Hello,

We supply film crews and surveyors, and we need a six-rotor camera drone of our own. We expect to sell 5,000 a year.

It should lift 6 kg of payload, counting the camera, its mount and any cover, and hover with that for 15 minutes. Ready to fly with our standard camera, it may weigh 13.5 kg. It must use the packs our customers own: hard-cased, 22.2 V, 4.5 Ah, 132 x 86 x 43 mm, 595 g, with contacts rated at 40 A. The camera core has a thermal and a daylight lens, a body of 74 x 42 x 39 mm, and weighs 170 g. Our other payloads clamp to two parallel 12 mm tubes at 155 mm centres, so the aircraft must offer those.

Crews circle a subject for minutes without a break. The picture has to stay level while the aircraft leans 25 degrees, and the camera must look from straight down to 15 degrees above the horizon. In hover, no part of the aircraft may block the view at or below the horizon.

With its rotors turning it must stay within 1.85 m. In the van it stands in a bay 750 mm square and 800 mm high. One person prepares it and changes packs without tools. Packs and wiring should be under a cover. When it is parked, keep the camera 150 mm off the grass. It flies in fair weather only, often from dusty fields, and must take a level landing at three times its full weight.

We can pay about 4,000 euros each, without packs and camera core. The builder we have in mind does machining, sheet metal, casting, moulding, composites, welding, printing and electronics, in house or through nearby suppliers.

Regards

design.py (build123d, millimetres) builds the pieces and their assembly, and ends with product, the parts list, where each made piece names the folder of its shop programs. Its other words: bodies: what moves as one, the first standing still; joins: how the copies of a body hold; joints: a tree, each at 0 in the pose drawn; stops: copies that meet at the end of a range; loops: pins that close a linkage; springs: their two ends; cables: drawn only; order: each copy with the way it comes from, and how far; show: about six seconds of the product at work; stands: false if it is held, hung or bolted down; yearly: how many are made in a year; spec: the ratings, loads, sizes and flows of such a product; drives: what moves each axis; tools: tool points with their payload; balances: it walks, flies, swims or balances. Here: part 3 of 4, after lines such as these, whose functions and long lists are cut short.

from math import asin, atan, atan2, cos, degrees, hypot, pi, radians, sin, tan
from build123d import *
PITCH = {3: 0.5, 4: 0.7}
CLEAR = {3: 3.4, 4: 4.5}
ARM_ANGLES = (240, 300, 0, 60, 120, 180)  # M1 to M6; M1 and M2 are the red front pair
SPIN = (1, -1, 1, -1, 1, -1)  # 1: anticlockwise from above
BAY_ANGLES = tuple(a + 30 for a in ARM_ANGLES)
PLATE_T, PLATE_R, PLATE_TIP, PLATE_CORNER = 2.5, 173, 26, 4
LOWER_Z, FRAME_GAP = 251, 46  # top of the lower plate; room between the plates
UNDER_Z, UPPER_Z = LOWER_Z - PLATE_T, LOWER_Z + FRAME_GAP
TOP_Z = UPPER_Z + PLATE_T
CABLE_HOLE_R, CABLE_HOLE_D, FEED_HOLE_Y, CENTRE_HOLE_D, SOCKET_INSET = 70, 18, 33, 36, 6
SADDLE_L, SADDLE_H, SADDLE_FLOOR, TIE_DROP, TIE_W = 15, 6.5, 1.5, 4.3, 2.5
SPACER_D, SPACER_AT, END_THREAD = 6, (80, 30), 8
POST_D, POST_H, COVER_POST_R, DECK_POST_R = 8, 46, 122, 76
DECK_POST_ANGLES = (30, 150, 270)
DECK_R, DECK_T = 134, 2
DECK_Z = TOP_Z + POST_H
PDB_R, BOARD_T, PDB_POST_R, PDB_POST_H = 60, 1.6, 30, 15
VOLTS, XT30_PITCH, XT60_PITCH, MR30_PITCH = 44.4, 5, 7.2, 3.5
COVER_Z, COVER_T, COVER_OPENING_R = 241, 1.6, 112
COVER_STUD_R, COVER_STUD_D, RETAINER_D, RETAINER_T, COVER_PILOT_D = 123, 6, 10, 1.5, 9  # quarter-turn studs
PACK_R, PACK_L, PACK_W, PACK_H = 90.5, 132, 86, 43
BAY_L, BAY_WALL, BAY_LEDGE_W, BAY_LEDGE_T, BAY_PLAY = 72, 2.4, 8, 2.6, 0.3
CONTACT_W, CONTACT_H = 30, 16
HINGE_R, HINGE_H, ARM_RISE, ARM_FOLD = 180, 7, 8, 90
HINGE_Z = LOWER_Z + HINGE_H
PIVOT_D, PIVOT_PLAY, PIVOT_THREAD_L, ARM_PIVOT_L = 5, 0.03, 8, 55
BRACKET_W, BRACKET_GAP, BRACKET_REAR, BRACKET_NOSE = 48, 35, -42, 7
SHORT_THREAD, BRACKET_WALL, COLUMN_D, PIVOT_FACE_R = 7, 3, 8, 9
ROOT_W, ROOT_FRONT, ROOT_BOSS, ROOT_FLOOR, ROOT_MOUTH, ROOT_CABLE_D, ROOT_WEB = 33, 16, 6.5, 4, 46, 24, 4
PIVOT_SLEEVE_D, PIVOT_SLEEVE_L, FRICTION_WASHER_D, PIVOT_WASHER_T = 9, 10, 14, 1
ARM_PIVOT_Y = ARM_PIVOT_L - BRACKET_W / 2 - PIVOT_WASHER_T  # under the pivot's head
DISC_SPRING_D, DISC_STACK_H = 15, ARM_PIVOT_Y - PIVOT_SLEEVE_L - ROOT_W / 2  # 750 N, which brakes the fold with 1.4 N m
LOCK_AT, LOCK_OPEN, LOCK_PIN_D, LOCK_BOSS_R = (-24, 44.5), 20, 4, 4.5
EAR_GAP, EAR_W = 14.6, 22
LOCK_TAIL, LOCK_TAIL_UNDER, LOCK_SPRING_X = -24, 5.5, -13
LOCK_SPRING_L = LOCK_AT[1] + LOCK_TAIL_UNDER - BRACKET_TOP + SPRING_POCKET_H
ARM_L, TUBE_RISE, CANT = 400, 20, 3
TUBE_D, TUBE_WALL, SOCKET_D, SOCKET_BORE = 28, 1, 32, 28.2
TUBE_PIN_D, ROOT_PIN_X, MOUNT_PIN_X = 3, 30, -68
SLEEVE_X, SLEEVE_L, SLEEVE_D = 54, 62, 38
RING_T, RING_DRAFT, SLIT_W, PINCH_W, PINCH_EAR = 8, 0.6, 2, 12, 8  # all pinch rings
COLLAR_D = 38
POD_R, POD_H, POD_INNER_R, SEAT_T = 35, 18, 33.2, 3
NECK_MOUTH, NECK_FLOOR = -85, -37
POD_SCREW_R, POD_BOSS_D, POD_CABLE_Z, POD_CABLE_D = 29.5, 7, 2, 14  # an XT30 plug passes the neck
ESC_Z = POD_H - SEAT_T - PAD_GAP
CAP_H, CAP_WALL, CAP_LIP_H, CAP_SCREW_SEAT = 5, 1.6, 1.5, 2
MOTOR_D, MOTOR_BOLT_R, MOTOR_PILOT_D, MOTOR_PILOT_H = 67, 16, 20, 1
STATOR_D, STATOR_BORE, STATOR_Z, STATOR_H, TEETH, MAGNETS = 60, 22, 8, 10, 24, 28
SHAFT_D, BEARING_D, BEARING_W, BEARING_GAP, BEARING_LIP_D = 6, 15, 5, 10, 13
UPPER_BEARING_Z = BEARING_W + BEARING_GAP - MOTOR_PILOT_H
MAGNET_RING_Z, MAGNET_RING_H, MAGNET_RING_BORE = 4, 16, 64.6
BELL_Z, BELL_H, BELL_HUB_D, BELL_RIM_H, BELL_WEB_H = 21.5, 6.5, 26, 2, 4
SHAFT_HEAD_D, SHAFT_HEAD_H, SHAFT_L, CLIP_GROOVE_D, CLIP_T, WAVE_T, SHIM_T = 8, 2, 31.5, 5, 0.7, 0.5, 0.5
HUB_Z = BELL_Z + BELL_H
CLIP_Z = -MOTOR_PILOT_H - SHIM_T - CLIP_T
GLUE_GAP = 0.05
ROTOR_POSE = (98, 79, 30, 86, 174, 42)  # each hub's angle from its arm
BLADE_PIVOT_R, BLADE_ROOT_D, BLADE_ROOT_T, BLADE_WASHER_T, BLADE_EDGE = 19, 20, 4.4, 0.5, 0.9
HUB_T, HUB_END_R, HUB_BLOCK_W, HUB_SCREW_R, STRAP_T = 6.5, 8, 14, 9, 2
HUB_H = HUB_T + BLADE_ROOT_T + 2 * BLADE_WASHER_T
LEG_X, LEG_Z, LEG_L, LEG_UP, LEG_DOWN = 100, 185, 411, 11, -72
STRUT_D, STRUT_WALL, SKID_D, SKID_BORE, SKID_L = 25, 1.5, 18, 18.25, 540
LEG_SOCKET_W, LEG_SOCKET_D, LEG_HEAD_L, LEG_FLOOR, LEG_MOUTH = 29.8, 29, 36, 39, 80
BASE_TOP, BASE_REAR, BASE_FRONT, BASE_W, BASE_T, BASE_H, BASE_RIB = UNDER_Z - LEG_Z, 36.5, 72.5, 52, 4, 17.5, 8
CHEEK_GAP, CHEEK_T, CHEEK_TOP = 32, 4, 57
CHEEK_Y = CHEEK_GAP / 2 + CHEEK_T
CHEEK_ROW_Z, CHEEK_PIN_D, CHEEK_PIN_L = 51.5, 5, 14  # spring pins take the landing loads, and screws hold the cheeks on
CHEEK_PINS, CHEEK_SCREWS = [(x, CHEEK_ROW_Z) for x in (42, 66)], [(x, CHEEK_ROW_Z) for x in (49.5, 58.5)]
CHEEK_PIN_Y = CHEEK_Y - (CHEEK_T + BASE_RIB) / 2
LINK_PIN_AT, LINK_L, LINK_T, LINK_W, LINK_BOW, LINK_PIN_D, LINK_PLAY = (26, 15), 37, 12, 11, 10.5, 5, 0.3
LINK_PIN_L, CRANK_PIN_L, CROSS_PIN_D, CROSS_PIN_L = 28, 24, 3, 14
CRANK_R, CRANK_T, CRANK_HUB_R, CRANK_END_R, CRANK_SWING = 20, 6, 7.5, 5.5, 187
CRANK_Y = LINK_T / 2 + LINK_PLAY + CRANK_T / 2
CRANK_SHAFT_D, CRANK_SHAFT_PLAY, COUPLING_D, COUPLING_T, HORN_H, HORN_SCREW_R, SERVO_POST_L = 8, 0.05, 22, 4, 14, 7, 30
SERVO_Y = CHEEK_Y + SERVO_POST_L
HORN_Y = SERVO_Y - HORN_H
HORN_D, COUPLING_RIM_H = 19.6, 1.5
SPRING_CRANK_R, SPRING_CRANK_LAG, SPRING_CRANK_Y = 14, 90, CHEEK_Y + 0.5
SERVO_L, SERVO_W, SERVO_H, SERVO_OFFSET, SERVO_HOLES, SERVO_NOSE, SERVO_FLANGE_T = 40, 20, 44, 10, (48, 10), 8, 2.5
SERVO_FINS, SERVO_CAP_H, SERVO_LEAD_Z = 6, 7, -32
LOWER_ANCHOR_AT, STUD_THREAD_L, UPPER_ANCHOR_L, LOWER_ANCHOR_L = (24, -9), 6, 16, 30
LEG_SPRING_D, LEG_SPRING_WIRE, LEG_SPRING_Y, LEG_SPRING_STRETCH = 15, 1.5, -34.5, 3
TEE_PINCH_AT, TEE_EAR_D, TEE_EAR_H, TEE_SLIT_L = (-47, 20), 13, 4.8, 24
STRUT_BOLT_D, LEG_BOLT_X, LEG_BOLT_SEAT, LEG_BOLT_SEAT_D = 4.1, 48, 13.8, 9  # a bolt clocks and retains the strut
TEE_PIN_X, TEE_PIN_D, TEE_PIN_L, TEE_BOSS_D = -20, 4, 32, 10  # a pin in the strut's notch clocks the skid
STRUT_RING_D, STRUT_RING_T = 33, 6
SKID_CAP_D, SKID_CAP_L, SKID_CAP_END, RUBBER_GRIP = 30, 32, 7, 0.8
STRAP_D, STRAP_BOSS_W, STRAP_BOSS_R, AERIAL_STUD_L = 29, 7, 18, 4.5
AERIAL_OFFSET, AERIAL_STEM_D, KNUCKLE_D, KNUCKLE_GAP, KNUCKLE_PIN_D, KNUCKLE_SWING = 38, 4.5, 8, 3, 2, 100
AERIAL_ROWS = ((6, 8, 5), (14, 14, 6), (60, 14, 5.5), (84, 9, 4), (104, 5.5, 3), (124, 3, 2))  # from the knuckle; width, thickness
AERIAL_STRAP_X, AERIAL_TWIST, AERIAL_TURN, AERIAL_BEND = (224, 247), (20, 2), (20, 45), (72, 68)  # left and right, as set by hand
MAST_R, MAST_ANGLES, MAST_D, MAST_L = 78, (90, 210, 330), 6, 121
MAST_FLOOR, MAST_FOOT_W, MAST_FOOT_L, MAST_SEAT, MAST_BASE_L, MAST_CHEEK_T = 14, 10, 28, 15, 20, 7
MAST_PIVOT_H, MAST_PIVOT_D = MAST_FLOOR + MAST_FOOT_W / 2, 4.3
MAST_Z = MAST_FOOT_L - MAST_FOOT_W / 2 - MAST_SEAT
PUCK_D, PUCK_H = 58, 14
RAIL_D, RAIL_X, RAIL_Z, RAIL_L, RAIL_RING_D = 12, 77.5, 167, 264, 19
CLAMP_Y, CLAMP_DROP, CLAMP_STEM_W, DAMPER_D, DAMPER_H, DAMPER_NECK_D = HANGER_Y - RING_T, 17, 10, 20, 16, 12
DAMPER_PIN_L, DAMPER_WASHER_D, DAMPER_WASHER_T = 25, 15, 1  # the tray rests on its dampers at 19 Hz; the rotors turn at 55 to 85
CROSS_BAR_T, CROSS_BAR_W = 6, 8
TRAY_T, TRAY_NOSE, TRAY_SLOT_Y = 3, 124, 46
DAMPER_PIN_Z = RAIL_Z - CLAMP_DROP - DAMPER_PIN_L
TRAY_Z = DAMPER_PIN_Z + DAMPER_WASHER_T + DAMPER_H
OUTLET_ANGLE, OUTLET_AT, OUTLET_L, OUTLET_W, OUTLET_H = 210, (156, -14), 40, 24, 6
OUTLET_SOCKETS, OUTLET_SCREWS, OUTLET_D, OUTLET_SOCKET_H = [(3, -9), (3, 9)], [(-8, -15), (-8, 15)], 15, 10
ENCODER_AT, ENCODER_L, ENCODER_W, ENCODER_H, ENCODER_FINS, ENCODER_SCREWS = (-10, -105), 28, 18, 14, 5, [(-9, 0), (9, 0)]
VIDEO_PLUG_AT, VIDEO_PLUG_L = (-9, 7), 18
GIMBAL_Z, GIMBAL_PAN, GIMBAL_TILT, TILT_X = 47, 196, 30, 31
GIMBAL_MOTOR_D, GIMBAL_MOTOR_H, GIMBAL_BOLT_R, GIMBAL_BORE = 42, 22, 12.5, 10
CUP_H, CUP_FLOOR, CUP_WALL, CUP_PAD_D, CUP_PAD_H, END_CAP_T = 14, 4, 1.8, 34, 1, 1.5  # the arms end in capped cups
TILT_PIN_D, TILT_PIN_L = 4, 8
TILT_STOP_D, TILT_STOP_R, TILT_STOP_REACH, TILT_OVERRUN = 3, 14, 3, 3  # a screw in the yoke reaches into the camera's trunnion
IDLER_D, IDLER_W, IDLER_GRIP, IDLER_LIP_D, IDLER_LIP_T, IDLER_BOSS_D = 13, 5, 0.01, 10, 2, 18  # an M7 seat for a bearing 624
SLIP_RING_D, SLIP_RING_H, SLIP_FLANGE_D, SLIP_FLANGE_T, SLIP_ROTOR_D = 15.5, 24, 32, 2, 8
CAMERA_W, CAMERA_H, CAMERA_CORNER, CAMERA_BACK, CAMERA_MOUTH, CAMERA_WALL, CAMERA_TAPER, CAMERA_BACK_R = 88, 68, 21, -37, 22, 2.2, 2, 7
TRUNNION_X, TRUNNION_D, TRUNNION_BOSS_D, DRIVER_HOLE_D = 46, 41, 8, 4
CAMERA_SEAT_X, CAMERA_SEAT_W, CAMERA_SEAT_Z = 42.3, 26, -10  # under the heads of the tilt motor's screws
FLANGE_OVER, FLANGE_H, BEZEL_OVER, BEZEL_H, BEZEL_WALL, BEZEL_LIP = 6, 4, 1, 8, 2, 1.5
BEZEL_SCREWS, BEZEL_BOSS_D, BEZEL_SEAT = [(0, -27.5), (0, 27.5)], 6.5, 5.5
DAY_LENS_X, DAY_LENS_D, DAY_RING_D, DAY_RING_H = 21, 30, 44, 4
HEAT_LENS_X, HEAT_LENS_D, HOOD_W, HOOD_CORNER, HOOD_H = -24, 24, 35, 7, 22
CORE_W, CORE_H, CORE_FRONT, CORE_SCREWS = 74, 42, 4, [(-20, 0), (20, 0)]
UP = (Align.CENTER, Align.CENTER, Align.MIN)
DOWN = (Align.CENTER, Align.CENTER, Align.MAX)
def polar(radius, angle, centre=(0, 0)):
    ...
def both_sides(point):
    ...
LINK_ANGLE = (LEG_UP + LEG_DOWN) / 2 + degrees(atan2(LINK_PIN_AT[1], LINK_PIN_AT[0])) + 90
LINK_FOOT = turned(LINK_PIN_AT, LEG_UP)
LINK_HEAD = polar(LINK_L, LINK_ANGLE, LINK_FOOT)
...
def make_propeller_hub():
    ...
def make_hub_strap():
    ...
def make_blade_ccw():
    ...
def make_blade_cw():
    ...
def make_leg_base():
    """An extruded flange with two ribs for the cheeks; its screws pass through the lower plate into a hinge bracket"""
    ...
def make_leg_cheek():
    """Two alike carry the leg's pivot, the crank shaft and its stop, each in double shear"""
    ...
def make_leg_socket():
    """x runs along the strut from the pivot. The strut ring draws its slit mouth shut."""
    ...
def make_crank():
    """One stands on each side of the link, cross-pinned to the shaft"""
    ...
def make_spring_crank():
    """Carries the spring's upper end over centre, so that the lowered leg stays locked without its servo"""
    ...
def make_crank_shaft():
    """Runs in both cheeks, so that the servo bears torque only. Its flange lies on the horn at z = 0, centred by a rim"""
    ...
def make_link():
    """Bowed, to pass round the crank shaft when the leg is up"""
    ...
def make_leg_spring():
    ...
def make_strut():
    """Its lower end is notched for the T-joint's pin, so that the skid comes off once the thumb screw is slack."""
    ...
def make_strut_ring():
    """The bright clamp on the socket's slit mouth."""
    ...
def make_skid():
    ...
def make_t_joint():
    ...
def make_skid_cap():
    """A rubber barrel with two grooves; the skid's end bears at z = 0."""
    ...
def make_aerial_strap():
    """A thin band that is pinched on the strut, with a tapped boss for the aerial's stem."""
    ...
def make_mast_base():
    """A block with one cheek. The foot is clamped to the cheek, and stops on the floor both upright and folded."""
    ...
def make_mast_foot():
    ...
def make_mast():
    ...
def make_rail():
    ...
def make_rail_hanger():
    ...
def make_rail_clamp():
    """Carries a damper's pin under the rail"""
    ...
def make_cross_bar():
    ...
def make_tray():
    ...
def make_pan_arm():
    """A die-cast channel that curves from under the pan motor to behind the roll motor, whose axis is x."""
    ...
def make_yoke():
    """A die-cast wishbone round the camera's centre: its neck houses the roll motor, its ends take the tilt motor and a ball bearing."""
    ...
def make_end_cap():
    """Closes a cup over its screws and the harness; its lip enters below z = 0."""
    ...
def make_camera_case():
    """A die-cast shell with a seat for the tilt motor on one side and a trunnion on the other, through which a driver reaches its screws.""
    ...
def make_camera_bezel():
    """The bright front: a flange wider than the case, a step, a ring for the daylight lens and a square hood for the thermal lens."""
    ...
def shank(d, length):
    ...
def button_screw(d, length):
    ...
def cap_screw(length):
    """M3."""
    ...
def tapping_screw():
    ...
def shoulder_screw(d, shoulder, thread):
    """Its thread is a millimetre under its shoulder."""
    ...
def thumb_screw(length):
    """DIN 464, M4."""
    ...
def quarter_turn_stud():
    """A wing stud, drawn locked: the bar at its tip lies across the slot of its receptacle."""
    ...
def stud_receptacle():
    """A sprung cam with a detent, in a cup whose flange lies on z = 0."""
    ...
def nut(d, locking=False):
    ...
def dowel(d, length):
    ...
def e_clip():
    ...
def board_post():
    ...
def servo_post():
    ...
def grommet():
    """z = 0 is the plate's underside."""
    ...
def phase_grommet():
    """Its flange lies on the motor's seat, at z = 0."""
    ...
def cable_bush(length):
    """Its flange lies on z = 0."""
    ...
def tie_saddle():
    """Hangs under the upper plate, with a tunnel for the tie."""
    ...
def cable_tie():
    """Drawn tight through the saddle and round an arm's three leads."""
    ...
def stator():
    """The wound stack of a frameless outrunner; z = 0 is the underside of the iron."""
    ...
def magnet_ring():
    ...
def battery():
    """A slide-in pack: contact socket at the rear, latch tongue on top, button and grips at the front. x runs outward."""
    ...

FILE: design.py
def pack_contact():
    """A blade connector whose waist drops into the slot in the bay's rear wall. The origin is that wall's inside, at the top."""
    with BuildPart() as part:
        Box(12, CONTACT_W, CONTACT_H, align=DOWN)
        with Locations((3.05, 0), (-BAY_WALL - 3.05, 0)):
            Box(6, CONTACT_W + 6, CONTACT_H, align=DOWN)
    return part.part


def module(length, width, height):
    """A cased electronic unit on its adhesive pad, with keyed sockets in its ends and along its top."""
    with BuildPart() as part:
        with BuildSketch():
            RectangleRounded(length, width, 3)
        extrude(amount=height)
        chamfer(part.edges().group_by(Axis.Z)[-1], 1)
        with Locations((length / 2, 0, height / 2), (-length / 2, 0, height / 2)):
            Box(2, width - 8, 6, mode=Mode.SUBTRACT)
        with Locations(above(height)), Locations(*both_sides((0, width / 2 - SOCKET_INSET))):
            Box(length - 8, 5, 2, mode=Mode.SUBTRACT)
    return part.part

def receiver():
    """A satellite receiver with compass; the mast's end bears at z = 0."""
    with BuildPart() as part:
        spin((MAST_D / 2 + GLUE_GAP, -12), (6, -12), (7, -4), (PUCK_D / 2, -4, 2), (PUCK_D / 2, PUCK_H - 4, 7), (0, PUCK_H - 4), (0, 0),
             (MAST_D / 2 + GLUE_GAP, 0))
    return part.part


def servo_case():
    """Gear head, finned motor case and a screwed end cap with the lead's gland. z = 0 is the flange's bearing face, z the output's axis."""
    end, head = SERVO_NOSE - SERVO_H, SERVO_NOSE - 2.5
    with BuildPart() as part:
        with BuildSketch(above(head)):
            with Locations((-SERVO_OFFSET, 0)):
                RectangleRounded(SERVO_L, SERVO_W, 3)
        extrude(amount=end - head)
        fillet(part.edges().group_by(Axis.Z)[0], 1.5)
        with BuildSketch(above(head)):  # humps over the output gear and the one before it
            Circle(SERVO_W / 2 - 1)
            SlotCenterPoint((-SERVO_OFFSET / 2, 0), (0, 0), SERVO_W / 2)
        extrude(amount=SERVO_NOSE - head)
        with BuildSketch():
            with Locations((-SERVO_OFFSET, 0)):
                RectangleRounded(SERVO_HOLES[0] + 7, SERVO_W - 1, 2)
                with GridLocations(*SERVO_HOLES, 2, 2):
                    Circle(CLEAR[3] / 2, mode=Mode.SUBTRACT)
        extrude(amount=-SERVO_FLANGE_T)
        with BuildSketch(*[above(end + SERVO_CAP_H + 3 * k) for k in range(SERVO_FINS)]):
            with Locations((-SERVO_OFFSET, 0)):
                Rectangle(SERVO_L + 2, SERVO_W + 2)
                RectangleRounded(SERVO_L - 2, SERVO_W - 2, 2, mode=Mode.SUBTRACT)
        extrude(amount=1.5, mode=Mode.SUBTRACT)
        with Locations(below(end)), Locations((-SERVO_OFFSET, 0)), GridLocations(SERVO_L - 8, SERVO_W - 8, 2, 2):  # case screws
            Cylinder(2.1, 1.5, align=DOWN, mode=Mode.SUBTRACT)
            Cone(1.8, 1.2, 1.5, align=DOWN)
        with Locations((-SERVO_OFFSET - SERVO_L / 2, 0, SERVO_LEAD_Z)):
            Box(6, 7, 4)
        holes(above(SERVO_NOSE), [(0, 0)], 6.05, 6)
    return part.part


def servo_horn():
    face = HORN_H
    with BuildPart() as part:
        spin((0, SERVO_NOSE - 6), (3, SERVO_NOSE - 6), (3, SERVO_NOSE + 0.5), (4.5, SERVO_NOSE + 0.5), (4.5, face - 4), (HORN_D / 2, face - 4),
             (HORN_D / 2, face), (0, face))
        holes(above(face), HORN_HOLES, 3, 4)
    return part.part


def aerial_stem():
    """The brass stem of an aerial: an M3 stud below z = 0, a hexagon, and the fork of the knuckle, where the lead enters."""
    top = AERIAL_OFFSET - STRAP_BOSS_R
    with BuildPart() as part:
        spin(*shank(3, AERIAL_STUD_L), (1.5, 0), (AERIAL_STEM_D / 2, 0), (AERIAL_STEM_D / 2, top - KNUCKLE_D), (KNUCKLE_D / 2, top - KNUCKLE_D + 2),
             (KNUCKLE_D / 2, top + KNUCKLE_D / 2 - 0.5, 3), (0, top + KNUCKLE_D / 2 - 0.5))
        with BuildSketch():
            RegularPolygon(2.75, 6, major_radius=False)
        extrude(amount=3)
        with Locations((0, 0, top)):
            Box(2 * KNUCKLE_D, KNUCKLE_GAP, KNUCKLE_D + 1, mode=Mode.SUBTRACT)
            Cylinder(KNUCKLE_PIN_D / 2, KNUCKLE_GAP, rotation=(90, 0, 0))
    return part.part


def aerial():
    """A printed dipole in a thin tapered blade along z; its tongue turns stiffly on the knuckle's rivet."""
    with BuildPart() as part:
        for z, width, thickness in AERIAL_ROWS:
            with BuildSketch(above(z)):
                Ellipse(thickness / 2, width / 2)
        loft(ruled=True)
        with BuildSketch(Plane.XZ):
            SlotCenterPoint((0, AERIAL_ROWS[0][0] / 2), (0, 0), KNUCKLE_D - 2)
            Circle((KNUCKLE_PIN_D + PIVOT_PLAY) / 2, mode=Mode.SUBTRACT)
        extrude(amount=KNUCKLE_GAP / 2, both=True)
    return part.part


def damper():
    """A hollow ball that stands on its pin's washer at z = 0; its neck is buttoned into the tray, clear of the pin."""
    r, neck, pin, top = DAMPER_D / 2, DAMPER_NECK_D / 2, (PIVOT_D - RUBBER_GRIP / 2) / 2, DAMPER_H + TRAY_T
    with BuildPart() as part:
        with BuildSketch(Plane.XZ):
            with BuildLine():
                ThreePointArc((neck + 1.5, 0), (r, DAMPER_H / 2), (neck + 1.5, DAMPER_H))
                Polyline((neck + 1.5, DAMPER_H), (neck, DAMPER_H), (neck, top), (neck + 1.5, top), (neck + 1, top + 1.5), (neck - 1.5, top + 1.5),
                         (neck - 1.5, DAMPER_H - 1.5))
                ThreePointArc((neck - 1.5, DAMPER_H - 1.5), (r - 1.8, DAMPER_H / 2), (neck - 1.5, 1.5))
                Polyline((neck - 1.5, 1.5), (pin, 1.5), (pin, 0), (neck + 1.5, 0))
            make_face()
        revolve(axis=Axis.Z)
    return part.part


def gimbal_stator():
    r = GIMBAL_MOTOR_D / 2
    with BuildPart() as part:
        spin((GIMBAL_BORE / 2, 0), (r - 1, 0), (r, 1), (r, 7), (r - 4, 7), (r - 4, 15), (GIMBAL_BORE / 2, 15))
        holes(below(0), GIMBAL_HOLES, 3, 6)
    return part.part


def gimbal_rotor():
    r = GIMBAL_MOTOR_D / 2
    with BuildPart() as part:
        spin((GIMBAL_BORE / 2, 15), (r - 3.95, 15), (r - 3.95, 7.5), (r, 7.5), (r, GIMBAL_MOTOR_H - 1), (r - 1, GIMBAL_MOTOR_H),
             (GIMBAL_BORE / 2, GIMBAL_MOTOR_H))
        holes(above(GIMBAL_MOTOR_H), GIMBAL_HOLES, 3, 6)
    return part.part


def camera():
    """A thermal and a daylight sensor on one chassis, whose back lies on the case's floor and leads its heat there."""
    floor = CAMERA_BACK + CAMERA_WALL
    with BuildPart() as part:
        with BuildSketch(above(floor)):
            RectangleRounded(CORE_W, CORE_H, 10)
        extrude(amount=CORE_FRONT - floor)
        chamfer(part.edges().group_by(Axis.Z)[0], 2)
        for x, d, high in ((DAY_LENS_X, DAY_LENS_D, DAY_RING_H), (HEAT_LENS_X, HEAT_LENS_D, HOOD_H)):
            front = CAMERA_MOUTH + BEZEL_H + high - 1
            with Locations((x, 0, CORE_FRONT)):
                Cylinder(d / 2, front - CORE_FRONT, align=UP)
            lead_in(above(front), [(x, 0)], d - 8, 2)
        holes(below(floor), CORE_SCREWS, 4, END_THREAD)
    return part.part


def slip_ring():
    """A capsule with gold brushes; its flange lies on the tray at z = 0, and a spigot centres it there."""
    r, flange, bore, spigot = SLIP_RING_D / 2, SLIP_FLANGE_D / 2, SLIP_ROTOR_D / 2 + GLUE_GAP, GIMBAL_BORE / 2 - GLUE_GAP
    with BuildPart() as part:
        spin((bore, -TRAY_T), (spigot, -TRAY_T), (spigot, 0), (flange, 0), (flange, SLIP_FLANGE_T), (r, SLIP_FLANGE_T), (r, SLIP_RING_H, 1),
             (0, SLIP_RING_H), (0, SLIP_RING_H - 2), (bore, SLIP_RING_H - 2))
        holes(above(SLIP_FLANGE_T), GIMBAL_HOLES, CLEAR[3], SLIP_FLANGE_T)
    return part.part


def slip_ring_rotor():
    """The rings' carrier; its hollow tail reaches through the pan motor into the pan arm's bush, which turns it."""
    r, tail = SLIP_ROTOR_D / 2, -TRAY_T - GIMBAL_MOTOR_H - CUP_FLOOR
    with BuildPart() as part:
        spin((0, 0), (r - 1, 0), (r - 1, tail), (r - 0.3, tail), (r, tail + 0.3), (r, SLIP_RING_H - 2.1), (0, SLIP_RING_H - 2.1))
    return part.part


def video_encoder():
    """A finned case with an Ethernet socket in one end, and the tapered screw plug of its video lead on one side."""
    with BuildPart() as plug:
        spin((0, 0), (4.5, 0), (4.5, 2), (5.5, 2), (5.5, 7), (4.5, 8), (2, VIDEO_PLUG_L), (0, VIDEO_PLUG_L))
    with BuildPart() as part:
        with BuildSketch():
            RectangleRounded(ENCODER_L, ENCODER_W, 2.5)
        extrude(amount=ENCODER_H)
        chamfer(part.edges().group_by(Axis.Z)[-1], 0.6)
        with Locations(above(ENCODER_H)), GridLocations(0, (ENCODER_W - 2) / ENCODER_FINS, 1, ENCODER_FINS - 1):
            Box(ENCODER_L, 1.6, 3, align=DOWN, mode=Mode.SUBTRACT)
        with Locations((ENCODER_L / 2, 0, VIDEO_PLUG_AT[1] - 1)):
            Box(2, 10, 5, mode=Mode.SUBTRACT)
        with Locations(side(-ENCODER_W / 2)), Locations(VIDEO_PLUG_AT):
            add(plug.part)
        holes(below(0), ENCODER_SCREWS, 3, SHORT_THREAD)
    return part.part


def outlet_base():
    with BuildPart() as part:
        extrude(symmetric((-OUTLET_W / 2, OUTLET_L / 2, 3), (OUTLET_W / 2, OUTLET_L / 2, 9)), OUTLET_H)
        chamfer(part.edges().group_by(Axis.Z)[-1], 0.8)
        holes(below(0), OUTLET_SCREWS, 3, OUTLET_H - 1)
    return part.part


def outlet_socket():
    """A round shroud with a keyed XT30 recess and its two pins."""
    top = above(OUTLET_SOCKET_H)
    with BuildPart() as part:
        spin((0, 0), (OUTLET_D / 2, 0), (OUTLET_D / 2, OUTLET_SOCKET_H, 1.5), (0, OUTLET_SOCKET_H))
        extrude(top * symmetric((-4.7, 2.2), (3.2, 2.2), (4.7, 0.8)), -6, mode=Mode.SUBTRACT)
        with Locations(top.offset(-6)), GridLocations(XT30_PITCH, 0, 2, 1):
            Cylinder(1, 5, align=UP)
    return part.part


# ---- Places

FLIP, TO_X, TO_Y, FROM_Y = Rot(180, 0, 0), Rot(0, 90, 0), Rot(-90, 0, 0), Rot(90, 0, 0)  # where a piece's z comes to point
STATIONS = [Rot(0, 0, a) for a in ARM_ANGLES]
STUDS = [Rot(0, 0, a) * Pos(COVER_STUD_R, 0, DECK_Z) * Rot(0, 0, 90) for a in DECK_POST_ANGLES]
BAYS = [Rot(0, 0, a) for a in BAY_ANGLES]
HINGES = [s * Pos(HINGE_R, 0, HINGE_Z) for s in STATIONS]
LOCKS = [h * Pos(LOCK_AT[0], 0, LOCK_AT[1]) for h in HINGES]
ARMS = [h * Rot(0, -ARM_RISE, 0) for h in HINGES]
TUBES = [a * Pos(0, 0, TUBE_RISE) for a in ARMS]
PODS = [t * Pos(ARM_L, 0, 0) * Rot(hand * CANT, 0, 0) for t, hand in zip(TUBES, SPIN)]
MOTORS = [p * Pos(0, 0, POD_H) for p in PODS]
ROTORS = [m * Rot(0, 0, a) for m, a in zip(MOTORS, ROTOR_POSE)]
BLADES = [[r * Rot(0, 0, a) * Pos(BLADE_PIVOT_R, 0, HUB_Z + (HUB_T + HUB_H) / 2) for a in (0, 180)] for r in ROTORS]
BEARINGS = [m * Pos(0, 0, z) for m in MOTORS for z in (-MOTOR_PILOT_H, UPPER_BEARING_Z)]
LEG_ARMS, LEG_NAMES = (2, 5), ("left", "right")  # the legs hang under M3 and M6
LEG_BASES = [STATIONS[k] * Pos(LEG_X, 0, LEG_Z) for k in LEG_ARMS]
LEGS = [b * Rot(0, -LEG_UP, 0) for b in LEG_BASES]
TEES = [leg * Pos(LEG_L, 0, 0) for leg in LEGS]
STRUT_RINGS = [leg * Plane.YZ.offset(LEG_MOUTH - STRUT_RING_T / 2).location for leg in LEGS]
STRAPS = [leg * Rot(twist, 0, 0) * Plane.YZ.offset(x).location for leg, x, twist in zip(LEGS, AERIAL_STRAP_X, AERIAL_TWIST)]
STEMS = [s * Rot(0, 0, -90) * FROM_Y * Pos(0, 0, STRAP_BOSS_R) * Rot(0, 0, turn) for s, turn in zip(STRAPS, AERIAL_TURN)]
KNUCKLES = [s * Pos(0, 0, AERIAL_OFFSET - STRAP_BOSS_R) * Rot(0, bend, 0) for s, bend in zip(STEMS, AERIAL_BEND)]
MAST_BASES = [Rot(0, 0, a) * Pos(MAST_R, 0, DECK_Z + DECK_T) for a in MAST_ANGLES]
MASTS = [b * Pos(0, 0, MAST_PIVOT_H) for b in MAST_BASES]
GIMBAL = Pos(0, 0, GIMBAL_Z) * Rot(0, 0, GIMBAL_PAN)
PAN_ARM, YOKE = GIMBAL * FROM_Y, GIMBAL * Pos(TILT_X, 0, 0)
CAMERA = YOKE * Rot(0, GIMBAL_TILT, 0) * Plane.YZ.location
SLIP_RING = Pos(0, 0, TRAY_Z + TRAY_T) * Rot(0, 0, GIMBAL_PAN)
ARM_SEATS = [PAN_ARM * seat.location for seat in PAN_ARM_SEATS] + [YOKE * seat.location for seat in YOKE_SEATS]
TILT_SEAT, IDLER = CAMERA * CAMERA_SEAT.location, YOKE * IDLER_SEAT.location
GIMBAL_STATORS = [seat * FLIP for seat in (SLIP_RING * Pos(0, 0, -TRAY_T), ARM_SEATS[1], ARM_SEATS[3])]
GIMBAL_ROTORS = [seat * Pos(0, 0, -GIMBAL_MOTOR_H) for seat in (ARM_SEATS[0], ARM_SEATS[2], TILT_SEAT)]
ENCODER = Pos(*ENCODER_AT, TRAY_Z) * FLIP
OUTLET = Rot(0, 0, OUTLET_ANGLE) * Pos(*OUTLET_AT, UNDER_Z) * FLIP
MODULES = {
    "Flight computer": (Pos(0, 0, TOP_Z + PLATE_T), (64, 42, 20)),
    "Regulator": (Pos(0, -112, TOP_Z), (52, 34, 16)),
    "Payload regulator": (Rot(0, 0, 60) * Pos(0, -115, TOP_Z), (60, 38, 18)),
    "Gimbal controller": (Pos(36, 0, TRAY_Z + TRAY_T) * Rot(0, 0, 90), (40, 26, 14)),
    "Radio": (Pos(0, 115, TOP_Z), (68, 48, 21))}
IMU_SIZE = (34, 26, 20)
IMUS = [Pos(x, 62, TOP_Z) * Rot(0, 0, 90) for x in (102, -102)]


def on_drives(point, y, facing, angle=0):
    """A place in each leg's drive. Both servos lie aft, so these places mirror each other."""
    x, z = polar(1, angle)
    return [Plane((way * (LEG_X + point[0]), y, LEG_Z + point[1]), x_dir=(way * x, 0, z), z_dir=(0, facing, 0)).location for way in (1, -1)]


def in_legs(point, thickness, angle=0, ys=(0,)):
    """Places for flat pieces and pins in each leg's drive, with their middles at ys."""
    place = Pos(point[0], 0, point[1]) * FROM_Y * Rot(0, 0, angle) * Pos(0, 0, -thickness / 2)
    return [Pos(0, y, 0) * base * place for base in LEG_BASES for y in ys]


def pinch_screw(ring_d):
    return Pos(PINCH_W / 2, pinch_screw_y(ring_d), 0) * TO_X


COLLARS = [t * Plane.YZ.offset(SLEEVE_X + SLEEVE_L + RING_T / 2).location for t in TUBES]
HANGER_PLACES = [Pos(x, y, RAIL_Z) * Rot(0, 0, 0 if x > 0 else 180) * TO_Y for x, y in HANGERS]
CLAMP_PLACES = [Pos(x, y, RAIL_Z) * Rot(0, 0, 0 if x > 0 else 180) * FROM_Y for x, y in DAMPERS]
SERVOS = on_drives(CRANK_AT, SERVO_Y, -1, 180)
CRANK_SHAFTS = on_drives(CRANK_AT, HORN_Y, -1, LINK_ANGLE)
CRANKS = in_legs(CRANK_AT, CRANK_T, LINK_ANGLE, (-CRANK_Y, CRANK_Y))
SPRING_CRANKS = on_drives(CRANK_AT, -SPRING_CRANK_Y, -1, LINK_ANGLE - SPRING_CRANK_LAG)
CROSS_PIN = Pos(0, -CROSS_PIN_L / 2, CRANK_T / 2) * TO_Y

if __name__ == "__main__":
    m3x6, m3x8, m3x10, m3x12, m3x20 = (button_screw(3, length) for length in (6, 8, 10, 12, 20))
    m4x8, m4x10, m4x35 = (button_screw(4, length) for length in (8, 10, 35))
    lead_sleeve, phase_sleeve = tube(POD_CABLE_D, POD_CABLE_D - 2, 11), phase_grommet()
    stud, retainer, receptacle = quarter_turn_stud(), tube(RETAINER_D, COVER_STUD_D, RETAINER_T), stud_receptacle()
    pivot_sleeve, disc_stack = make_pivot_sleeve(), tube(DISC_SPRING_D, 5.2, DISC_STACK_H)
    friction_washer, spring_crank = tube(FRICTION_WASHER_D, 5.3, PIVOT_WASHER_T), make_spring_crank()
    damper_pin, damper_washer = shoulder_screw(PIVOT_D, DAMPER_PIN_L, STUD_THREAD_L), tube(DAMPER_WASHER_D, 5.3, DAMPER_WASHER_T)
    pinch, edge_guard, saddle, tie, strut_ring = cap_screw(12), grommet(), tie_saddle(), cable_tie(), make_strut_ring()
    guide, end_cap, stem, dipole, shroud = cable_bush(CUP_FLOOR), make_end_cap(), aerial_stem(), aerial(), outlet_socket()
    blade_washer, washer_5, lock_nut = tube(16, 8.4, BLADE_WASHER_T), tube(10, 5.3, PIVOT_WASHER_T), nut(4, True)
    spacer, post, bay, pack, contact, stand = make_spacer(), make_post(), make_battery_bay(), battery(), pack_contact(), board_post()
    bracket, root, lock, lock_spring = make_hinge_bracket(), make_arm_root(), make_arm_lock(), make_lock_spring()
    arm_pivot, leg_pivot = (shoulder_screw(PIVOT_D, grip, PIVOT_THREAD_L) for grip in (ARM_PIVOT_L, 2 * CHEEK_Y))
    tube_ccw, tube_cw, sleeve, collar = make_arm_tube_ccw(), make_arm_tube_cw(), make_arm_sleeve(), make_arm_collar()
    mount, pod_cover, lens, controller, pad = make_motor_mount(), make_pod_cover(), make_lamp_lens(), make_speed_controller(), make_thermal_pad()
    motor_base, bearing_sleeve, bell, shaft = make_motor_base(), make_bearing_sleeve(), make_motor_bell(), make_motor_shaft()
    windings, magnets, shaft_spacer = stator(), magnet_ring(), tube(8, SHAFT_D + 0.1, BELL_Z - UPPER_BEARING_Z - BEARING_W - WAVE_T)
    outer_ring, inner_ring = tube(BEARING_D, 9.4, BEARING_W), tube(8.9, SHAFT_D, BEARING_W)
    wave_washer, shim, clip = tube(8.8, SHAFT_D + 0.1, WAVE_T), tube(8.8, SHAFT_D + 0.1, SHIM_T), e_clip()
    hub, strap, blade_ccw, blade_cw = make_propeller_hub(), make_hub_strap(), make_blade_ccw(), make_blade_cw()
    leg_base, leg_socket, cheek, crank, link = make_leg_base(), make_leg_socket(), make_leg_cheek(), make_crank(), make_link()
    strut, skid, tee, skid_cap, aerial_strap = make_strut(), make_skid(), make_t_joint(), make_skid_cap(), make_aerial_strap()
    servo, horn, standoff, leg_spring = servo_case(), servo_horn(), servo_post(), make_leg_spring()
    crank_shaft, cross_pin = make_crank_shaft(), tube(CROSS_PIN_D, CROSS_PIN_D - 1.2, CROSS_PIN_L)
    cheek_pin = tube(CHEEK_PIN_D, CHEEK_PIN_D - 2, CHEEK_PIN_L)
    link_pin, crank_pin, crank_stop = (dowel(LINK_PIN_D, length) for length in (LINK_PIN_L, CRANK_PIN_L, 2 * CHEEK_Y))
    upper_anchor, lower_anchor = (shoulder_screw(PIVOT_D, grip, STUD_THREAD_L) for grip in (UPPER_ANCHOR_L, LOWER_ANCHOR_L))
    tilt_pin, tee_pin = shoulder_screw(TILT_PIN_D, TILT_PIN_L, STUD_THREAD_L), tube(TEE_PIN_D, TEE_PIN_D - 1.6, TEE_PIN_L)
    mast_base, mast_foot, mast, puck, imu = make_mast_base(), make_mast_foot(), make_mast(), receiver(), module(*IMU_SIZE)
    rail, hanger, rail_clamp, cross_bar, ball = make_rail(), make_rail_hanger(), make_rail_clamp(), make_cross_bar(), damper()
    fixed_half, turning_half, bay_screw, plain_nut = gimbal_stator(), gimbal_rotor(), tapping_screw(), nut(4)
    tube_pin, lock_pin, thumb = dowel(TUBE_PIN_D, SOCKET_D), dowel(LOCK_PIN_D, EAR_W), thumb_screw(16)
    cased = {name: place * module(*size) for name, (place, size) in MODULES.items()}

    assembly = Compound(children=[
        Pos(0, 0, UNDER_Z) * make_lower_plate(),  # Lower plate-1
        Pos(0, 0, UPPER_Z) * make_upper_plate(),  # Upper plate-1
        Pos(0, 0, TOP_Z) * make_hatch(),  # Hatch-1
        *[Pos(x, y, TOP_Z + PLATE_T) * m3x10 for x, y in HATCH_HOLES],  # Hatch screw
        Pos(0, 0, DECK_Z) * make_deck(),  # Deck-1
        Pos(0, 0, COVER_Z) * make_cover(),  # Cover-1
        *[Pos(x, y, LOWER_Z) * spacer for x, y in SPACER_HOLES],  # Spacer
        *[Pos(x, y, UNDER_Z) * FLIP * m3x8 for x, y in SPACER_HOLES],  # Lower spacer screw
        *[Pos(x, y, TOP_Z) * m3x8 for x, y in PLATE_SCREWS],  # Upper spacer screw
        *[Pos(x, y, TOP_Z) * post for x, y in COVER_HOLES + DECK_HOLES],  # Post
        *[Pos(x, y, UPPER_Z) * FLIP * m4x8 for x, y in DECK_HOLES],  # Post screw
        *[s * Pos(COVER_POST_R, 0, UPPER_Z) * saddle for s in STATIONS],  # Tie saddle
        *[Pos(x, y, UPPER_Z - SADDLE_FLOOR) * FLIP * m4x10 for x, y in COVER_HOLES],  # Saddle screw
        *[s * Pos(COVER_POST_R, 0, UPPER_Z) * tie for s in STATIONS],  # Cable tie
        *[Pos(x, y, UNDER_Z) * edge_guard for x, y in CABLE_HOLES],  # Lower grommet
        *[Pos(x, y, TOP_Z) * edge_guard for x, y in CABLE_HOLES + FEED_HOLES],  # Upper grommet
        *[Pos(x, y, DECK_Z + DECK_T) * m4x8 for x, y in COVER_HOLES + DECK_HOLES],  # Deck screw
        *[s * Pos(0, 0, DECK_T + COVER_T) * stud for s in STUDS],  # Cover screw
        *[s * retainer for s in STUDS],  # Stud retainer
        *[s * receptacle for s in STUDS],  # Stud receptacle
        *[b * Pos(0, 0, LOWER_Z) * bay for b in BAYS],  # Battery bay
        *[Pos(x, y, UNDER_Z) * FLIP * bay_screw for x, y in BAY_HOLES],  # Bay screw
        *[b * Pos(PACK_R - BAY_PLAY, 0, UPPER_Z) * contact for b in BAYS],  # Pack connector
        *[b * Pos(PACK_R, 0, LOWER_Z + BAY_LEDGE_T) * pack for b in BAYS],  # Battery
        Pos(0, 0, LOWER_Z + PDB_POST_H) * make_distribution_board(),  # Distribution board-1
        *[Pos(x, y, LOWER_Z) * stand for x, y in PDB_HOLES],  # Board post
        *[Pos(x, y, UNDER_Z) * FLIP * m3x10 for x, y in PDB_HOLES],  # Board post screw
        *[Pos(x, y, LOWER_Z + PDB_POST_H + BOARD_T) * m3x8 for x, y in PDB_HOLES],  # Board screw
        cased["Flight computer"],  # Flight computer-1
        cased["Regulator"],  # Regulator-1
        cased["Payload regulator"],  # Payload regulator-1
        cased["Gimbal controller"],  # Gimbal controller-1
        cased["Radio"],  # Radio-1
        ENCODER * video_encoder(),  # Video transmitter-1
        *[Pos(x, y, TRAY_Z + TRAY_T) * m3x8 for x, y in ENCODER_HOLES],  # Transmitter screw
        OUTLET * outlet_base(),  # Accessory outlet-1
        *[OUTLET * Pos(x, y, OUTLET_H) * shroud for x, y in OUTLET_SOCKETS],  # Outlet shroud
        *[Pos(x, y, LOWER_Z) * m3x6 for x, y in OUTLET_HOLES],  # Outlet screw
        *[p * imu for p in IMUS],  # Inertial unit

        *[h * bracket for h in HINGES],  # Hinge bracket
        *[Pos(x, y, TOP_Z) * m3x8 for x, y in BRACKET_HOLES],  # Upper bracket screw
        *[Pos(x, y, UNDER_Z) * FLIP * m3x8 for k, (x, y) in enumerate(BRACKET_HOLES) if k // 4 not in LEG_ARMS],  # Lower bracket screw
        *[p * FROM_Y * lock for p in LOCKS],  # Arm lock
        *[p * Pos(0, -EAR_W / 2, 0) * TO_Y * lock_pin for p in LOCKS],  # Lock pin
        *[p * Pos(LOCK_SPRING_X, 0, LOCK_TAIL_UNDER - LOCK_SPRING_L) * lock_spring for p in LOCKS],  # Lock spring
        *[h * Pos(0, ARM_PIVOT_Y, 0) * TO_Y * arm_pivot for h in HINGES],  # Arm pivot
        *[h * Pos(0, ARM_PIVOT_Y - ARM_PIVOT_L, 0) * FROM_Y * lock_nut for h in HINGES],  # Arm pivot nut
        *[h * FROM_Y * Pos(0, 0, ROOT_W / 2) * friction_washer for h in HINGES],  # Thrust washer
        *[h * FROM_Y * Pos(0, 0, BRACKET_W / 2) * washer_5 for h in HINGES],  # Pivot washer
        *[h * TO_Y * Pos(0, 0, ROOT_W / 2) * pivot_sleeve for h in HINGES],  # Pivot sleeve
        *[h * TO_Y * Pos(0, 0, ARM_PIVOT_Y - DISC_STACK_H) * disc_stack for h in HINGES],  # Disc spring stack
        *[a * root for a in ARMS],  # Arm root
        *[t * Pos(ROOT_FLOOR, 0, 0) * tube_ccw for t in TUBES[0::2]],  # Arm tube CCW
        *[t * Pos(ROOT_FLOOR, 0, 0) * tube_cw for t in TUBES[1::2]],  # Arm tube CW
        *[p * Pos(x, -SOCKET_D / 2, 0) * TO_Y * tube_pin for ends in zip(TUBES, PODS) for p, x in zip(ends, (ROOT_PIN_X, MOUNT_PIN_X))],  # Tube pin
        *[t * Pos(SLEEVE_X, 0, 0) * TO_X * sleeve for t in TUBES],  # Arm sleeve
        *[c * collar for c in COLLARS],  # Arm collar
        *[c * pinch_screw(COLLAR_D) * pinch for c in COLLARS],  # Collar screw
        *[p * mount for p in PODS[:2]],  # Front motor mount
        *[p * mount for p in PODS[2:]],  # Motor mount
        *[p * Pos(0, 0, -POD_H) * pod_cover for p in PODS[:2]],  # Front pod cover
        *[p * Pos(0, 0, -POD_H) * pod_cover for p in PODS[2:]],  # Pod cover
        *[p * Pos(0, 0, CAP_WALL - CAP_H - POD_H) * lens for p in PODS],  # Lamp lens
        *[p * Pos(x, y, -POD_H - CAP_SCREW_SEAT) * FLIP * m3x8 for p in PODS for x, y in POD_HOLES],  # Pod screw
        *[p * Pos(NECK_FLOOR, 0, POD_CABLE_Z) * TO_X * lead_sleeve for p in PODS],  # Neck cable bush
        *[m * phase_sleeve for m in MOTORS],  # Phase cable bush
        *[p * Pos(0, 0, ESC_Z) * pad for p in PODS],  # Thermal pad
        *[p * Pos(0, 0, ESC_Z) * FLIP * controller for p in PODS],  # Speed controller
        *[p * Pos(x, y, ESC_Z - BOARD_T) * FLIP * m3x6 for p in PODS for x, y in ESC_HOLES],  # Controller screw

        *[m * motor_base for m in MOTORS],  # Motor base
        *[m * Pos(x, y, -SEAT_T) * FLIP * m3x8 for m in MOTORS for x, y in MOTOR_HOLES],  # Motor screw
        *[m * Pos(0, 0, STATOR_Z) * windings for m in MOTORS],  # Stator
        *[b * outer_ring for b in BEARINGS],  # Bearing outer ring
        *[b * inner_ring for b in BEARINGS],  # Bearing inner ring
        *[b * Pos(0, 0, BEARING_W) * bearing_sleeve for b in BEARINGS[0::2]],  # Bearing sleeve
        *[b * Pos(0, 0, BEARING_W + WAVE_T) * shaft_spacer for b in BEARINGS[1::2]],  # Shaft spacer
        *[r * Pos(0, 0, BELL_Z) * bell for r in ROTORS],  # Motor bell
        *[r * Pos(0, 0, MAGNET_RING_Z) * magnets for r in ROTORS],  # Magnet ring
        *[r * Pos(0, 0, HUB_Z) * shaft for r in ROTORS],  # Motor shaft
        *[b * Pos(0, 0, BEARING_W) * wave_washer for b in BEARINGS[1::2]],  # Wave washer
        *[r * Pos(0, 0, CLIP_Z + CLIP_T) * shim for r in ROTORS],  # Shaft shim
        *[r * Pos(0, 0, CLIP_Z) * clip for r in ROTORS],  # Shaft clip
        *[r * Pos(0, 0, HUB_Z) * hub for r in ROTORS],  # Propeller hub
        *[r * Pos(0, 0, HUB_Z + HUB_H) * strap for r in ROTORS],  # Hub strap
        *[r * Pos(x, y, HUB_Z + HUB_H + STRAP_T) * m3x20 for r in ROTORS for x, y in HUB_HOLES],  # Hub screw
        *[b * blade_ccw for pair in BLADES[0::2] for b in pair],  # Blade CCW
        *[b * blade_cw for pair in BLADES[1::2] for b in pair],  # Blade CW
        *[b * Pos(0, 0, BLADE_ROOT_T / 2) * blade_washer for pair in BLADES for b in pair],  # Blade washer
        *[b * FLIP * Pos(0, 0, BLADE_ROOT_T / 2) * blade_washer for pair in BLADES for b in pair],  # Blade wave washer
        *[r * Pos(x, y, HUB_Z + HUB_H + STRAP_T) * m4x10 for r in ROTORS for x, y in BLADE_HOLES],  # Blade screw

        *[b * leg_base for b in LEG_BASES],  # Leg base
        *[Pos(x, y, UNDER_Z - BASE_T) * FLIP * m3x12 for k, (x, y) in enumerate(BRACKET_HOLES) if k // 4 in LEG_ARMS],  # Leg base screw
        *[p * cheek for p in in_legs((0, 0), CHEEK_T, 0, (CHEEK_T / 2 - CHEEK_Y, CHEEK_Y - CHEEK_T / 2))],  # Leg cheek
        *[on_drives(at, way * CHEEK_Y, way)[k] * m4x10 for k in (0, 1) for way in (-1, 1) for at in CHEEK_SCREWS],  # Cheek screw
        *[in_legs(at, CHEEK_PIN_L, 0, (-CHEEK_PIN_Y, CHEEK_PIN_Y))[k] * cheek_pin for k in range(4) for at in CHEEK_PINS],  # Cheek pin
        *[p * leg_pivot for p in on_drives((0, 0), -CHEEK_Y, -1)],  # Leg pivot
        *[p * lock_nut for p in on_drives((0, 0), CHEEK_Y, 1)],  # Leg pivot nut
        *[b * way * Pos(0, 0, CHEEK_GAP / 2 - 1) * washer_5 for b in LEG_BASES for way in (TO_Y, FROM_Y)],  # Leg washer
        *[on_drives(at, CHEEK_Y, 1)[k] * standoff for k in (0, 1) for at in SERVO_SCREWS],  # Servo post
        *[s * servo for s in SERVOS],  # Leg servo
        *[on_drives(at, SERVO_Y + SERVO_FLANGE_T, 1)[k] * m3x8 for k in (0, 1) for at in SERVO_SCREWS],  # Servo screw
        *[p * horn for p in on_drives(CRANK_AT, SERVO_Y, -1, LINK_ANGLE)],  # Servo horn
        *[c * crank_shaft for c in CRANK_SHAFTS],  # Crank shaft
        *[c * Pos(x, y, COUPLING_T) * m3x8 for c in CRANK_SHAFTS for x, y in HORN_HOLES],  # Horn screw
        *[c * crank for c in CRANKS],  # Crank
        *[c * CROSS_PIN * cross_pin for c in CRANKS],  # Cross pin
        *[c * spring_crank for c in SPRING_CRANKS],  # Spring crank
        *[c * CROSS_PIN * cross_pin for c in SPRING_CRANKS],  # Outer cross pin
        *[p * link for p in in_legs(LINK_FOOT, LINK_T, LINK_ANGLE)],  # Link
        *[p * crank_pin for p in in_legs(LINK_HEAD, CRANK_PIN_L)],  # Crank pin
        *[p * link_pin for p in in_legs(LINK_FOOT, LINK_PIN_L)],  # Link pin
        *[p * crank_stop for p in in_legs(CRANK_STOP_AT, 2 * CHEEK_Y)],  # Crank stop
        *[p * upper_anchor for p in on_drives(SPRING_HEAD, -SPRING_CRANK_Y - CRANK_T - UPPER_ANCHOR_L, -1)],  # Upper spring anchor
        *[p * lower_anchor for p in on_drives(SPRING_FOOT, -LEG_SOCKET_W / 2 - LOWER_ANCHOR_L, -1)],  # Lower spring anchor
        *[p * Pos(PIVOT_D / 2, 0, 0) * TO_X * leg_spring for p in on_drives(SPRING_FOOT, LEG_SPRING_Y, 1, LEG_SPRING_ANGLE)],  # Leg spring
        *[leg * leg_socket for leg in LEGS],  # Leg socket
        *[r * pinch_screw(STRUT_RING_D) * pinch for r in STRUT_RINGS],  # Socket screw
        *[leg * Pos(LEG_FLOOR, 0, 0) * TO_X * strut for leg in LEGS],  # Strut
        *[r * strut_ring for r in STRUT_RINGS],  # Strut ring
        *[leg * Pos(LEG_BOLT_X, -LEG_BOLT_SEAT, 0) * FROM_Y * m4x35 for leg in LEGS],  # Upper strut bolt
        *[leg * Pos(LEG_BOLT_X, LEG_BOLT_SEAT, 0) * TO_Y * lock_nut for leg in LEGS],  # Upper strut nut
        *[t * tee for t in TEES],  # T-joint
        *[t * Pos(TEE_PIN_X, 0, -TEE_PIN_L / 2) * tee_pin for t in TEES],  # T-joint pin
        *[t * Pos(*TEE_PINCH_AT, -TEE_EAR_H) * FLIP * thumb for t in TEES],  # Skid screw
        *[t * Pos(*TEE_PINCH_AT, TEE_EAR_H) * plain_nut for t in TEES],  # Skid nut
        *[t * Pos(0, -SKID_L / 2, 0) * TO_Y * skid for t in TEES],  # Skid
        *[t * way * Pos(0, 0, SKID_L / 2) * skid_cap for t in TEES for way in (TO_Y, FROM_Y)],  # Skid cap
        *[s * aerial_strap for s in STRAPS],  # Aerial strap
        *[s * pinch_screw(STRAP_D) * pinch for s in STRAPS],  # Strap screw
        *[s * stem for s in STEMS],  # Aerial stem
        KNUCKLES[0] * dipole,  # Left aerial-1
        KNUCKLES[1] * dipole,  # Right aerial-1

        *[b * mast_base for b in MAST_BASES],  # Mast base
        *[Pos(x, y, DECK_Z) * FLIP * m3x8 for x, y in MAST_HOLES],  # Mast base screw
        *[m * mast_foot for m in MASTS],  # Mast foot
        *[m * FROM_Y * Pos(0, 0, MAST_FOOT_W / 2) * thumb for m in MASTS],  # Mast screw
        *[m * Pos(0, 0, MAST_Z) * mast for m in MASTS],  # Mast
        *[m * Pos(0, 0, MAST_Z + MAST_L) * puck for m in MASTS],  # Satellite receiver

        *[p * hanger for p in HANGER_PLACES],  # Rail hanger
        *[Pos(x, y, LOWER_Z) * m3x8 for x, y in HANGER_HOLES],  # Hanger screw
        *[p * rail_clamp for p in CLAMP_PLACES],  # Rail clamp
        *[p * pinch_screw(RAIL_RING_D) * pinch for p in HANGER_PLACES + CLAMP_PLACES],  # Rail screw
        *[Pos(x, -RAIL_L / 2, RAIL_Z) * TO_Y * rail for x in (RAIL_X, -RAIL_X)],  # Rail
        *[Pos(-RAIL_X, 0, RAIL_Z) * way * Pos(0, 0, RAIL_L / 2 - CROSS_BAR_T) * cross_bar for way in (TO_Y, FROM_Y)],  # Cross bar
        *[Pos(x, y, TRAY_Z - DAMPER_H) * ball for x, y in DAMPERS],  # Damper
        *[Pos(x, y, DAMPER_PIN_Z) * damper_washer for x, y in DAMPERS],  # Damper washer
        *[Pos(x, y, DAMPER_PIN_Z) * FLIP * damper_pin for x, y in DAMPERS],  # Tray screw
        Pos(0, 0, TRAY_Z) * make_tray(),  # Tray-1
        SLIP_RING * slip_ring(),  # Slip ring-1
        SLIP_RING * slip_ring_rotor(),  # Slip ring rotor-1
        *[p * fixed_half for p in GIMBAL_STATORS[:2]],  # Gimbal stator
        *[p * turning_half for p in GIMBAL_ROTORS[:2]],  # Gimbal rotor
        GIMBAL_STATORS[2] * fixed_half,  # Bright gimbal stator-1
        GIMBAL_ROTORS[2] * turning_half,  # Bright gimbal rotor-1
        *[SLIP_RING * Pos(x, y, SLIP_FLANGE_T) * m3x10 for x, y in GIMBAL_HOLES],  # Gimbal stator screw
        *[p * Pos(x, y, CUP_FLOOR) * m3x8 for p in ARM_SEATS[:2] for x, y in GIMBAL_HOLES],  # Pan arm screw
        *[p * Pos(x, y, CUP_FLOOR) * m3x8 for p in ARM_SEATS[2:] for x, y in GIMBAL_HOLES],  # Yoke screw
        *[TILT_SEAT * Pos(x, y, TRUNNION_X - CAMERA_SEAT_X) * m3x8 for x, y in GIMBAL_HOLES],  # Case screw
        *[p * Pos(0, 0, CUP_FLOOR) * guide for p in ARM_SEATS[:2]],  # Pan arm cable bush
        *[p * Pos(0, 0, CUP_FLOOR) * guide for p in ARM_SEATS[2:]],  # Yoke cable bush
        TILT_SEAT * Pos(0, 0, TRUNNION_X - CAMERA_SEAT_X) * cable_bush(3),  # Outlet cable bush-1
        IDLER * Pos(0, 0, IDLER_LIP_T) * tube(IDLER_D, 7.4, IDLER_W),  # Idler outer ring-1
        IDLER * Pos(0, 0, IDLER_LIP_T) * tube(6.9, TILT_PIN_D, IDLER_W),  # Idler inner ring-1
        PAN_ARM * make_pan_arm(),  # Pan arm-1
        YOKE * make_yoke(),  # Yoke-1
        *[p * Pos(0, 0, CUP_H) * end_cap for p in (*ARM_SEATS[:2], ARM_SEATS[3], IDLER)],  # End cap
        IDLER * Pos(0, 0, IDLER_LIP_T + IDLER_W) * tilt_pin,  # Tilt pin-1
        IDLER * Pos(TILT_STOP_R, 0, CUP_FLOOR) * m3x8,  # Tilt stop screw-1
        CAMERA * make_camera_case(),  # Camera case-1
        CAMERA * Pos(0, 0, CAMERA_MOUTH) * make_camera_bezel(),  # Camera bezel-1
        *[CAMERA * Pos(x, y, CAMERA_MOUTH + BEZEL_SEAT) * m3x12 for x, y in BEZEL_SCREWS],  # Bezel screw
        CAMERA * camera(),  # Camera-1
        *[CAMERA * Pos(x, y, CAMERA_BACK) * FLIP * m4x8 for x, y in CORE_SCREWS],  # Camera screw
    ])


# ---- The product: pieces

def made(folder, material, finish, **more):
    return {"folder": folder, "material": material, "finish": finish, **more}


def bought(name, grams=None, finish=None, **more):
    return {"bought": name, **({"grams": grams} if grams else {}), **({"finish": finish} if finish else {}), **more}


def thread(male, d, start, end, points=((0, 0),)):
    return [{"male": male, "d": d, "pitch": PITCH[d], "from": [x, y, start], "to": [x, y, end]} for x, y in points]


def shoulder(d, grip, length, grams):
    name = f"socket shoulder screw {d} x {grip:g}, M{d - 1}, class 12.9, zinc flake"
    return bought(name, grams, "zinc steel", threads=thread(True, d - 1, -grip, -grip - length))


LAMINATE, ALLOY, DIE_CAST, NYLON = "phenolic laminate", "aluminium 6061-T6", "aluminium A380", "PA6-GF30"
CARBON, BLACK, RED, ANODISED = "#18181a plastic", "#141416 plastic", "#c0281e plastic", "black anodised"
MOTOR_KIT = "frameless brushless outrunner motor 6010, 130 rpm/V, 24 slots 28 poles, 52 V 800 W"
SERVO = "metal-geared servo 40 x 20 x 44 with round horn, 300:1, potentiometer, 270 degrees, 7.4 V 2.5 A, 3 N m"
GIMBAL_MOTOR = "hollow-shaft gimbal servo motor 42 x 22 with magnetic encoder and CAN driver, 18 V 1 A, 0.25 N m"
MOTOR_FINISHES = (("Gimbal", ANODISED), ("Bright gimbal", "aluminium"))  # the tilt motor matches the camera
SLIP_RING_UNIT = "flanged capsule slip ring 15.5 mm, 12 ways of 2 A for power, CAN and HD video"
AERIAL = "2.4 GHz blade dipole aerial 125 mm on a brass stem with M3 stud and friction torque hinge"
OUTLET_UNIT = "twin XT30 accessory outlet with threaded inserts, 18 V 3 A"
SCREWS = {
    "ISO7380 M3x6": ("Controller screw", "Outlet screw"), "ISO7380 M3x10": ("Board post screw", "Hatch screw", "Gimbal stator screw"),
    "ISO7380 M3x8": ("Lower spacer screw", "Upper spacer screw", "Upper bracket screw", "Lower bracket screw",
                     "Pod screw", "Motor screw", "Mast base screw", "Hanger screw", "Board screw", "Servo screw", "Horn screw",
                     "Transmitter screw", "Pan arm screw", "Yoke screw", "Case screw", "Tilt stop screw"),
    "ISO7380 M3x12": ("Bezel screw",), "ISO7380 M3x20": ("Hub screw",),
    "ISO7380 M4x8": ("Post screw", "Deck screw", "Camera screw"), "ISO7380 M4x10": ("Saddle screw", "Blade screw", "Cheek screw"),
    "ISO7380 M4x35": ("Upper strut bolt",),
    "ISO4762 M3x12": ("Collar screw", "Socket screw", "Rail screw", "Strap screw"), "TAPPING 2.9x9.5": ("Bay screw",),
    "ISO10511 M4": ("Arm pivot nut", "Leg pivot nut", "Upper strut nut"), "ISO4032 M4": ("Skid nut",),
    "ISO2338 3x32": ("Tube pin",), "ISO2338 4x22": ("Lock pin",), "DIN6799 5": ("Shaft clip",)}

pieces = {
    "Lower plate": made("lower_plate", LAMINATE, CARBON),
    "Upper plate": made("upper_plate", LAMINATE, CARBON),
    "Hatch": made("hatch", LAMINATE, CARBON),
    "Deck": made("deck", LAMINATE, CARBON),
    "Cover": made("cover", "ASA", BLACK),
    "Spacer": made("spacer", ALLOY, ANODISED),
    "Post": made("post", ALLOY, ANODISED),
    "Battery bay": made("battery_bay", "PC-ABS V0", BLACK),
    "Distribution board": made("distribution_board", "FR4", "#1c5a32 plastic"),
    "Hinge bracket": made("hinge_bracket", DIE_CAST, "black paint"),
    "Arm lock": made("arm_lock", NYLON, RED),
    "Lock spring": made("lock_spring", "stainless steel 304", "stainless steel"),
    "Pivot sleeve": made("pivot_sleeve", "stainless steel 303", "stainless steel"),
    "Arm root": made("arm_root", DIE_CAST, "black paint"),
    "Arm tube CCW": made("arm_tube_ccw", LAMINATE, CARBON),
    "Arm tube CW": made("arm_tube_cw", LAMINATE, CARBON),
    "Arm sleeve": made("arm_sleeve", "foam", "black rubber"),
    "Arm collar": made("arm_collar", DIE_CAST, "aluminium"),
    "Front motor mount": made("motor_mount", "aluminium A380", "#c0281e paint"),
    "Motor mount": made("motor_mount", "aluminium A380", "black paint"),
    "Front pod cover": made("pod_cover", "ASA", RED),
    "Pod cover": made("pod_cover", "ASA", BLACK),
    "Lamp lens": made("lamp_lens", "PC", "clear"),
    "Thermal pad": made("thermal_pad", "silicone", "grey rubber"),
    "Speed controller": made("speed_controller", "FR4", BLACK),
    "Motor base": made("motor_base", ALLOY, ANODISED),
    "Bearing sleeve": made("bearing_sleeve", ALLOY, "aluminium"),
    "Motor bell": made("motor_bell", "aluminium 7075-T6", ANODISED),
    "Motor shaft": made("motor_shaft", "stainless steel 420", "stainless steel"),
    "Propeller hub": made("propeller_hub", DIE_CAST, "black paint"),
    "Hub strap": made("hub_strap", ALLOY, ANODISED),
    "Blade CCW": made("blade_ccw", NYLON, BLACK),
    "Blade CW": made("blade_cw", NYLON, BLACK),
    "Leg base": made("leg_base", ALLOY, ANODISED),
    "Leg cheek": made("leg_cheek", ALLOY, ANODISED),
    "Crank shaft": made("crank_shaft", "stainless steel 420", "stainless steel"),
    "Crank": made("crank", ALLOY, ANODISED),
    "Spring crank": made("spring_crank", ALLOY, ANODISED),
    "Link": made("link", ALLOY, ANODISED),
    "Leg spring": made("leg_spring", "stainless steel 304", "stainless steel"),
    "Leg socket": made("leg_socket", DIE_CAST, "black paint"),
    "Strut": made("strut", LAMINATE, CARBON),
    "Strut ring": made("strut_ring", DIE_CAST, "aluminium"),
    "T-joint": made("t_joint", NYLON, BLACK),
    "Skid": made("skid", ALLOY, ANODISED),
    "Skid cap": made("skid_cap", "rubber EPDM", "black rubber"),
    "Aerial strap": made("aerial_strap", DIE_CAST, "black paint"),
    "Mast base": made("mast_base", ALLOY, ANODISED),
    "Mast foot": made("mast_foot", ALLOY, ANODISED),
    "Mast": made("mast", LAMINATE, CARBON),
    "Rail hanger": made("rail_hanger", DIE_CAST, "black paint"),
    "Rail clamp": made("rail_clamp", DIE_CAST, "black paint"),
    "Rail": made("rail", LAMINATE, CARBON),
    "Cross bar": made("cross_bar", ALLOY, ANODISED),
    "Tray": made("tray", LAMINATE, CARBON),
    "Pan arm": made("pan_arm", DIE_CAST, "black paint"),
    "Yoke": made("yoke", DIE_CAST, "black paint"),
    "End cap": made("end_cap", "ASA", BLACK),
    "Camera case": made("camera_case", DIE_CAST, "#a4a9b8 paint"),
    "Camera bezel": made("camera_bezel", DIE_CAST, "#dcdee4 paint"),
    **{name: bought(size, finish="stainless steel") for size, names in SCREWS.items() for name in names},
    "Leg base screw": bought("ISO7380 M3x12 10.9", finish="zinc steel"),  # high-tensile, zinc flake: a landing pries at these
    "Blade washer": bought("nylon shim washer 8.4 x 16 x 0.5", 0.07, "#d8d8d4 plastic", material="PA6"),
    # Wave washers and disc springs are drawn flat, at their fitted height
    "Blade wave washer": bought("light wave spring 8.4 x 16 x 0.2, free height 1.5, 40 N a mm", 0.25, "stainless steel"),
    "Disc spring stack": bought("four stainless disc springs DIN 2093 15 x 5.2 x 0.7 in series, free height 5", 3.4, "stainless steel"),
    "Thrust washer": bought("fibre friction washer 5.3 x 14 x 1, fitted dry", 0.2, "#6a4a32 plastic", material=LAMINATE),
    "Leg washer": bought("NYLON M5"),
    "Pivot washer": bought("ISO7089 M5", finish="stainless steel"),
    "Bearing outer ring": bought("BEARING 696"),
    "Bearing inner ring": bought("BEARING 696"),
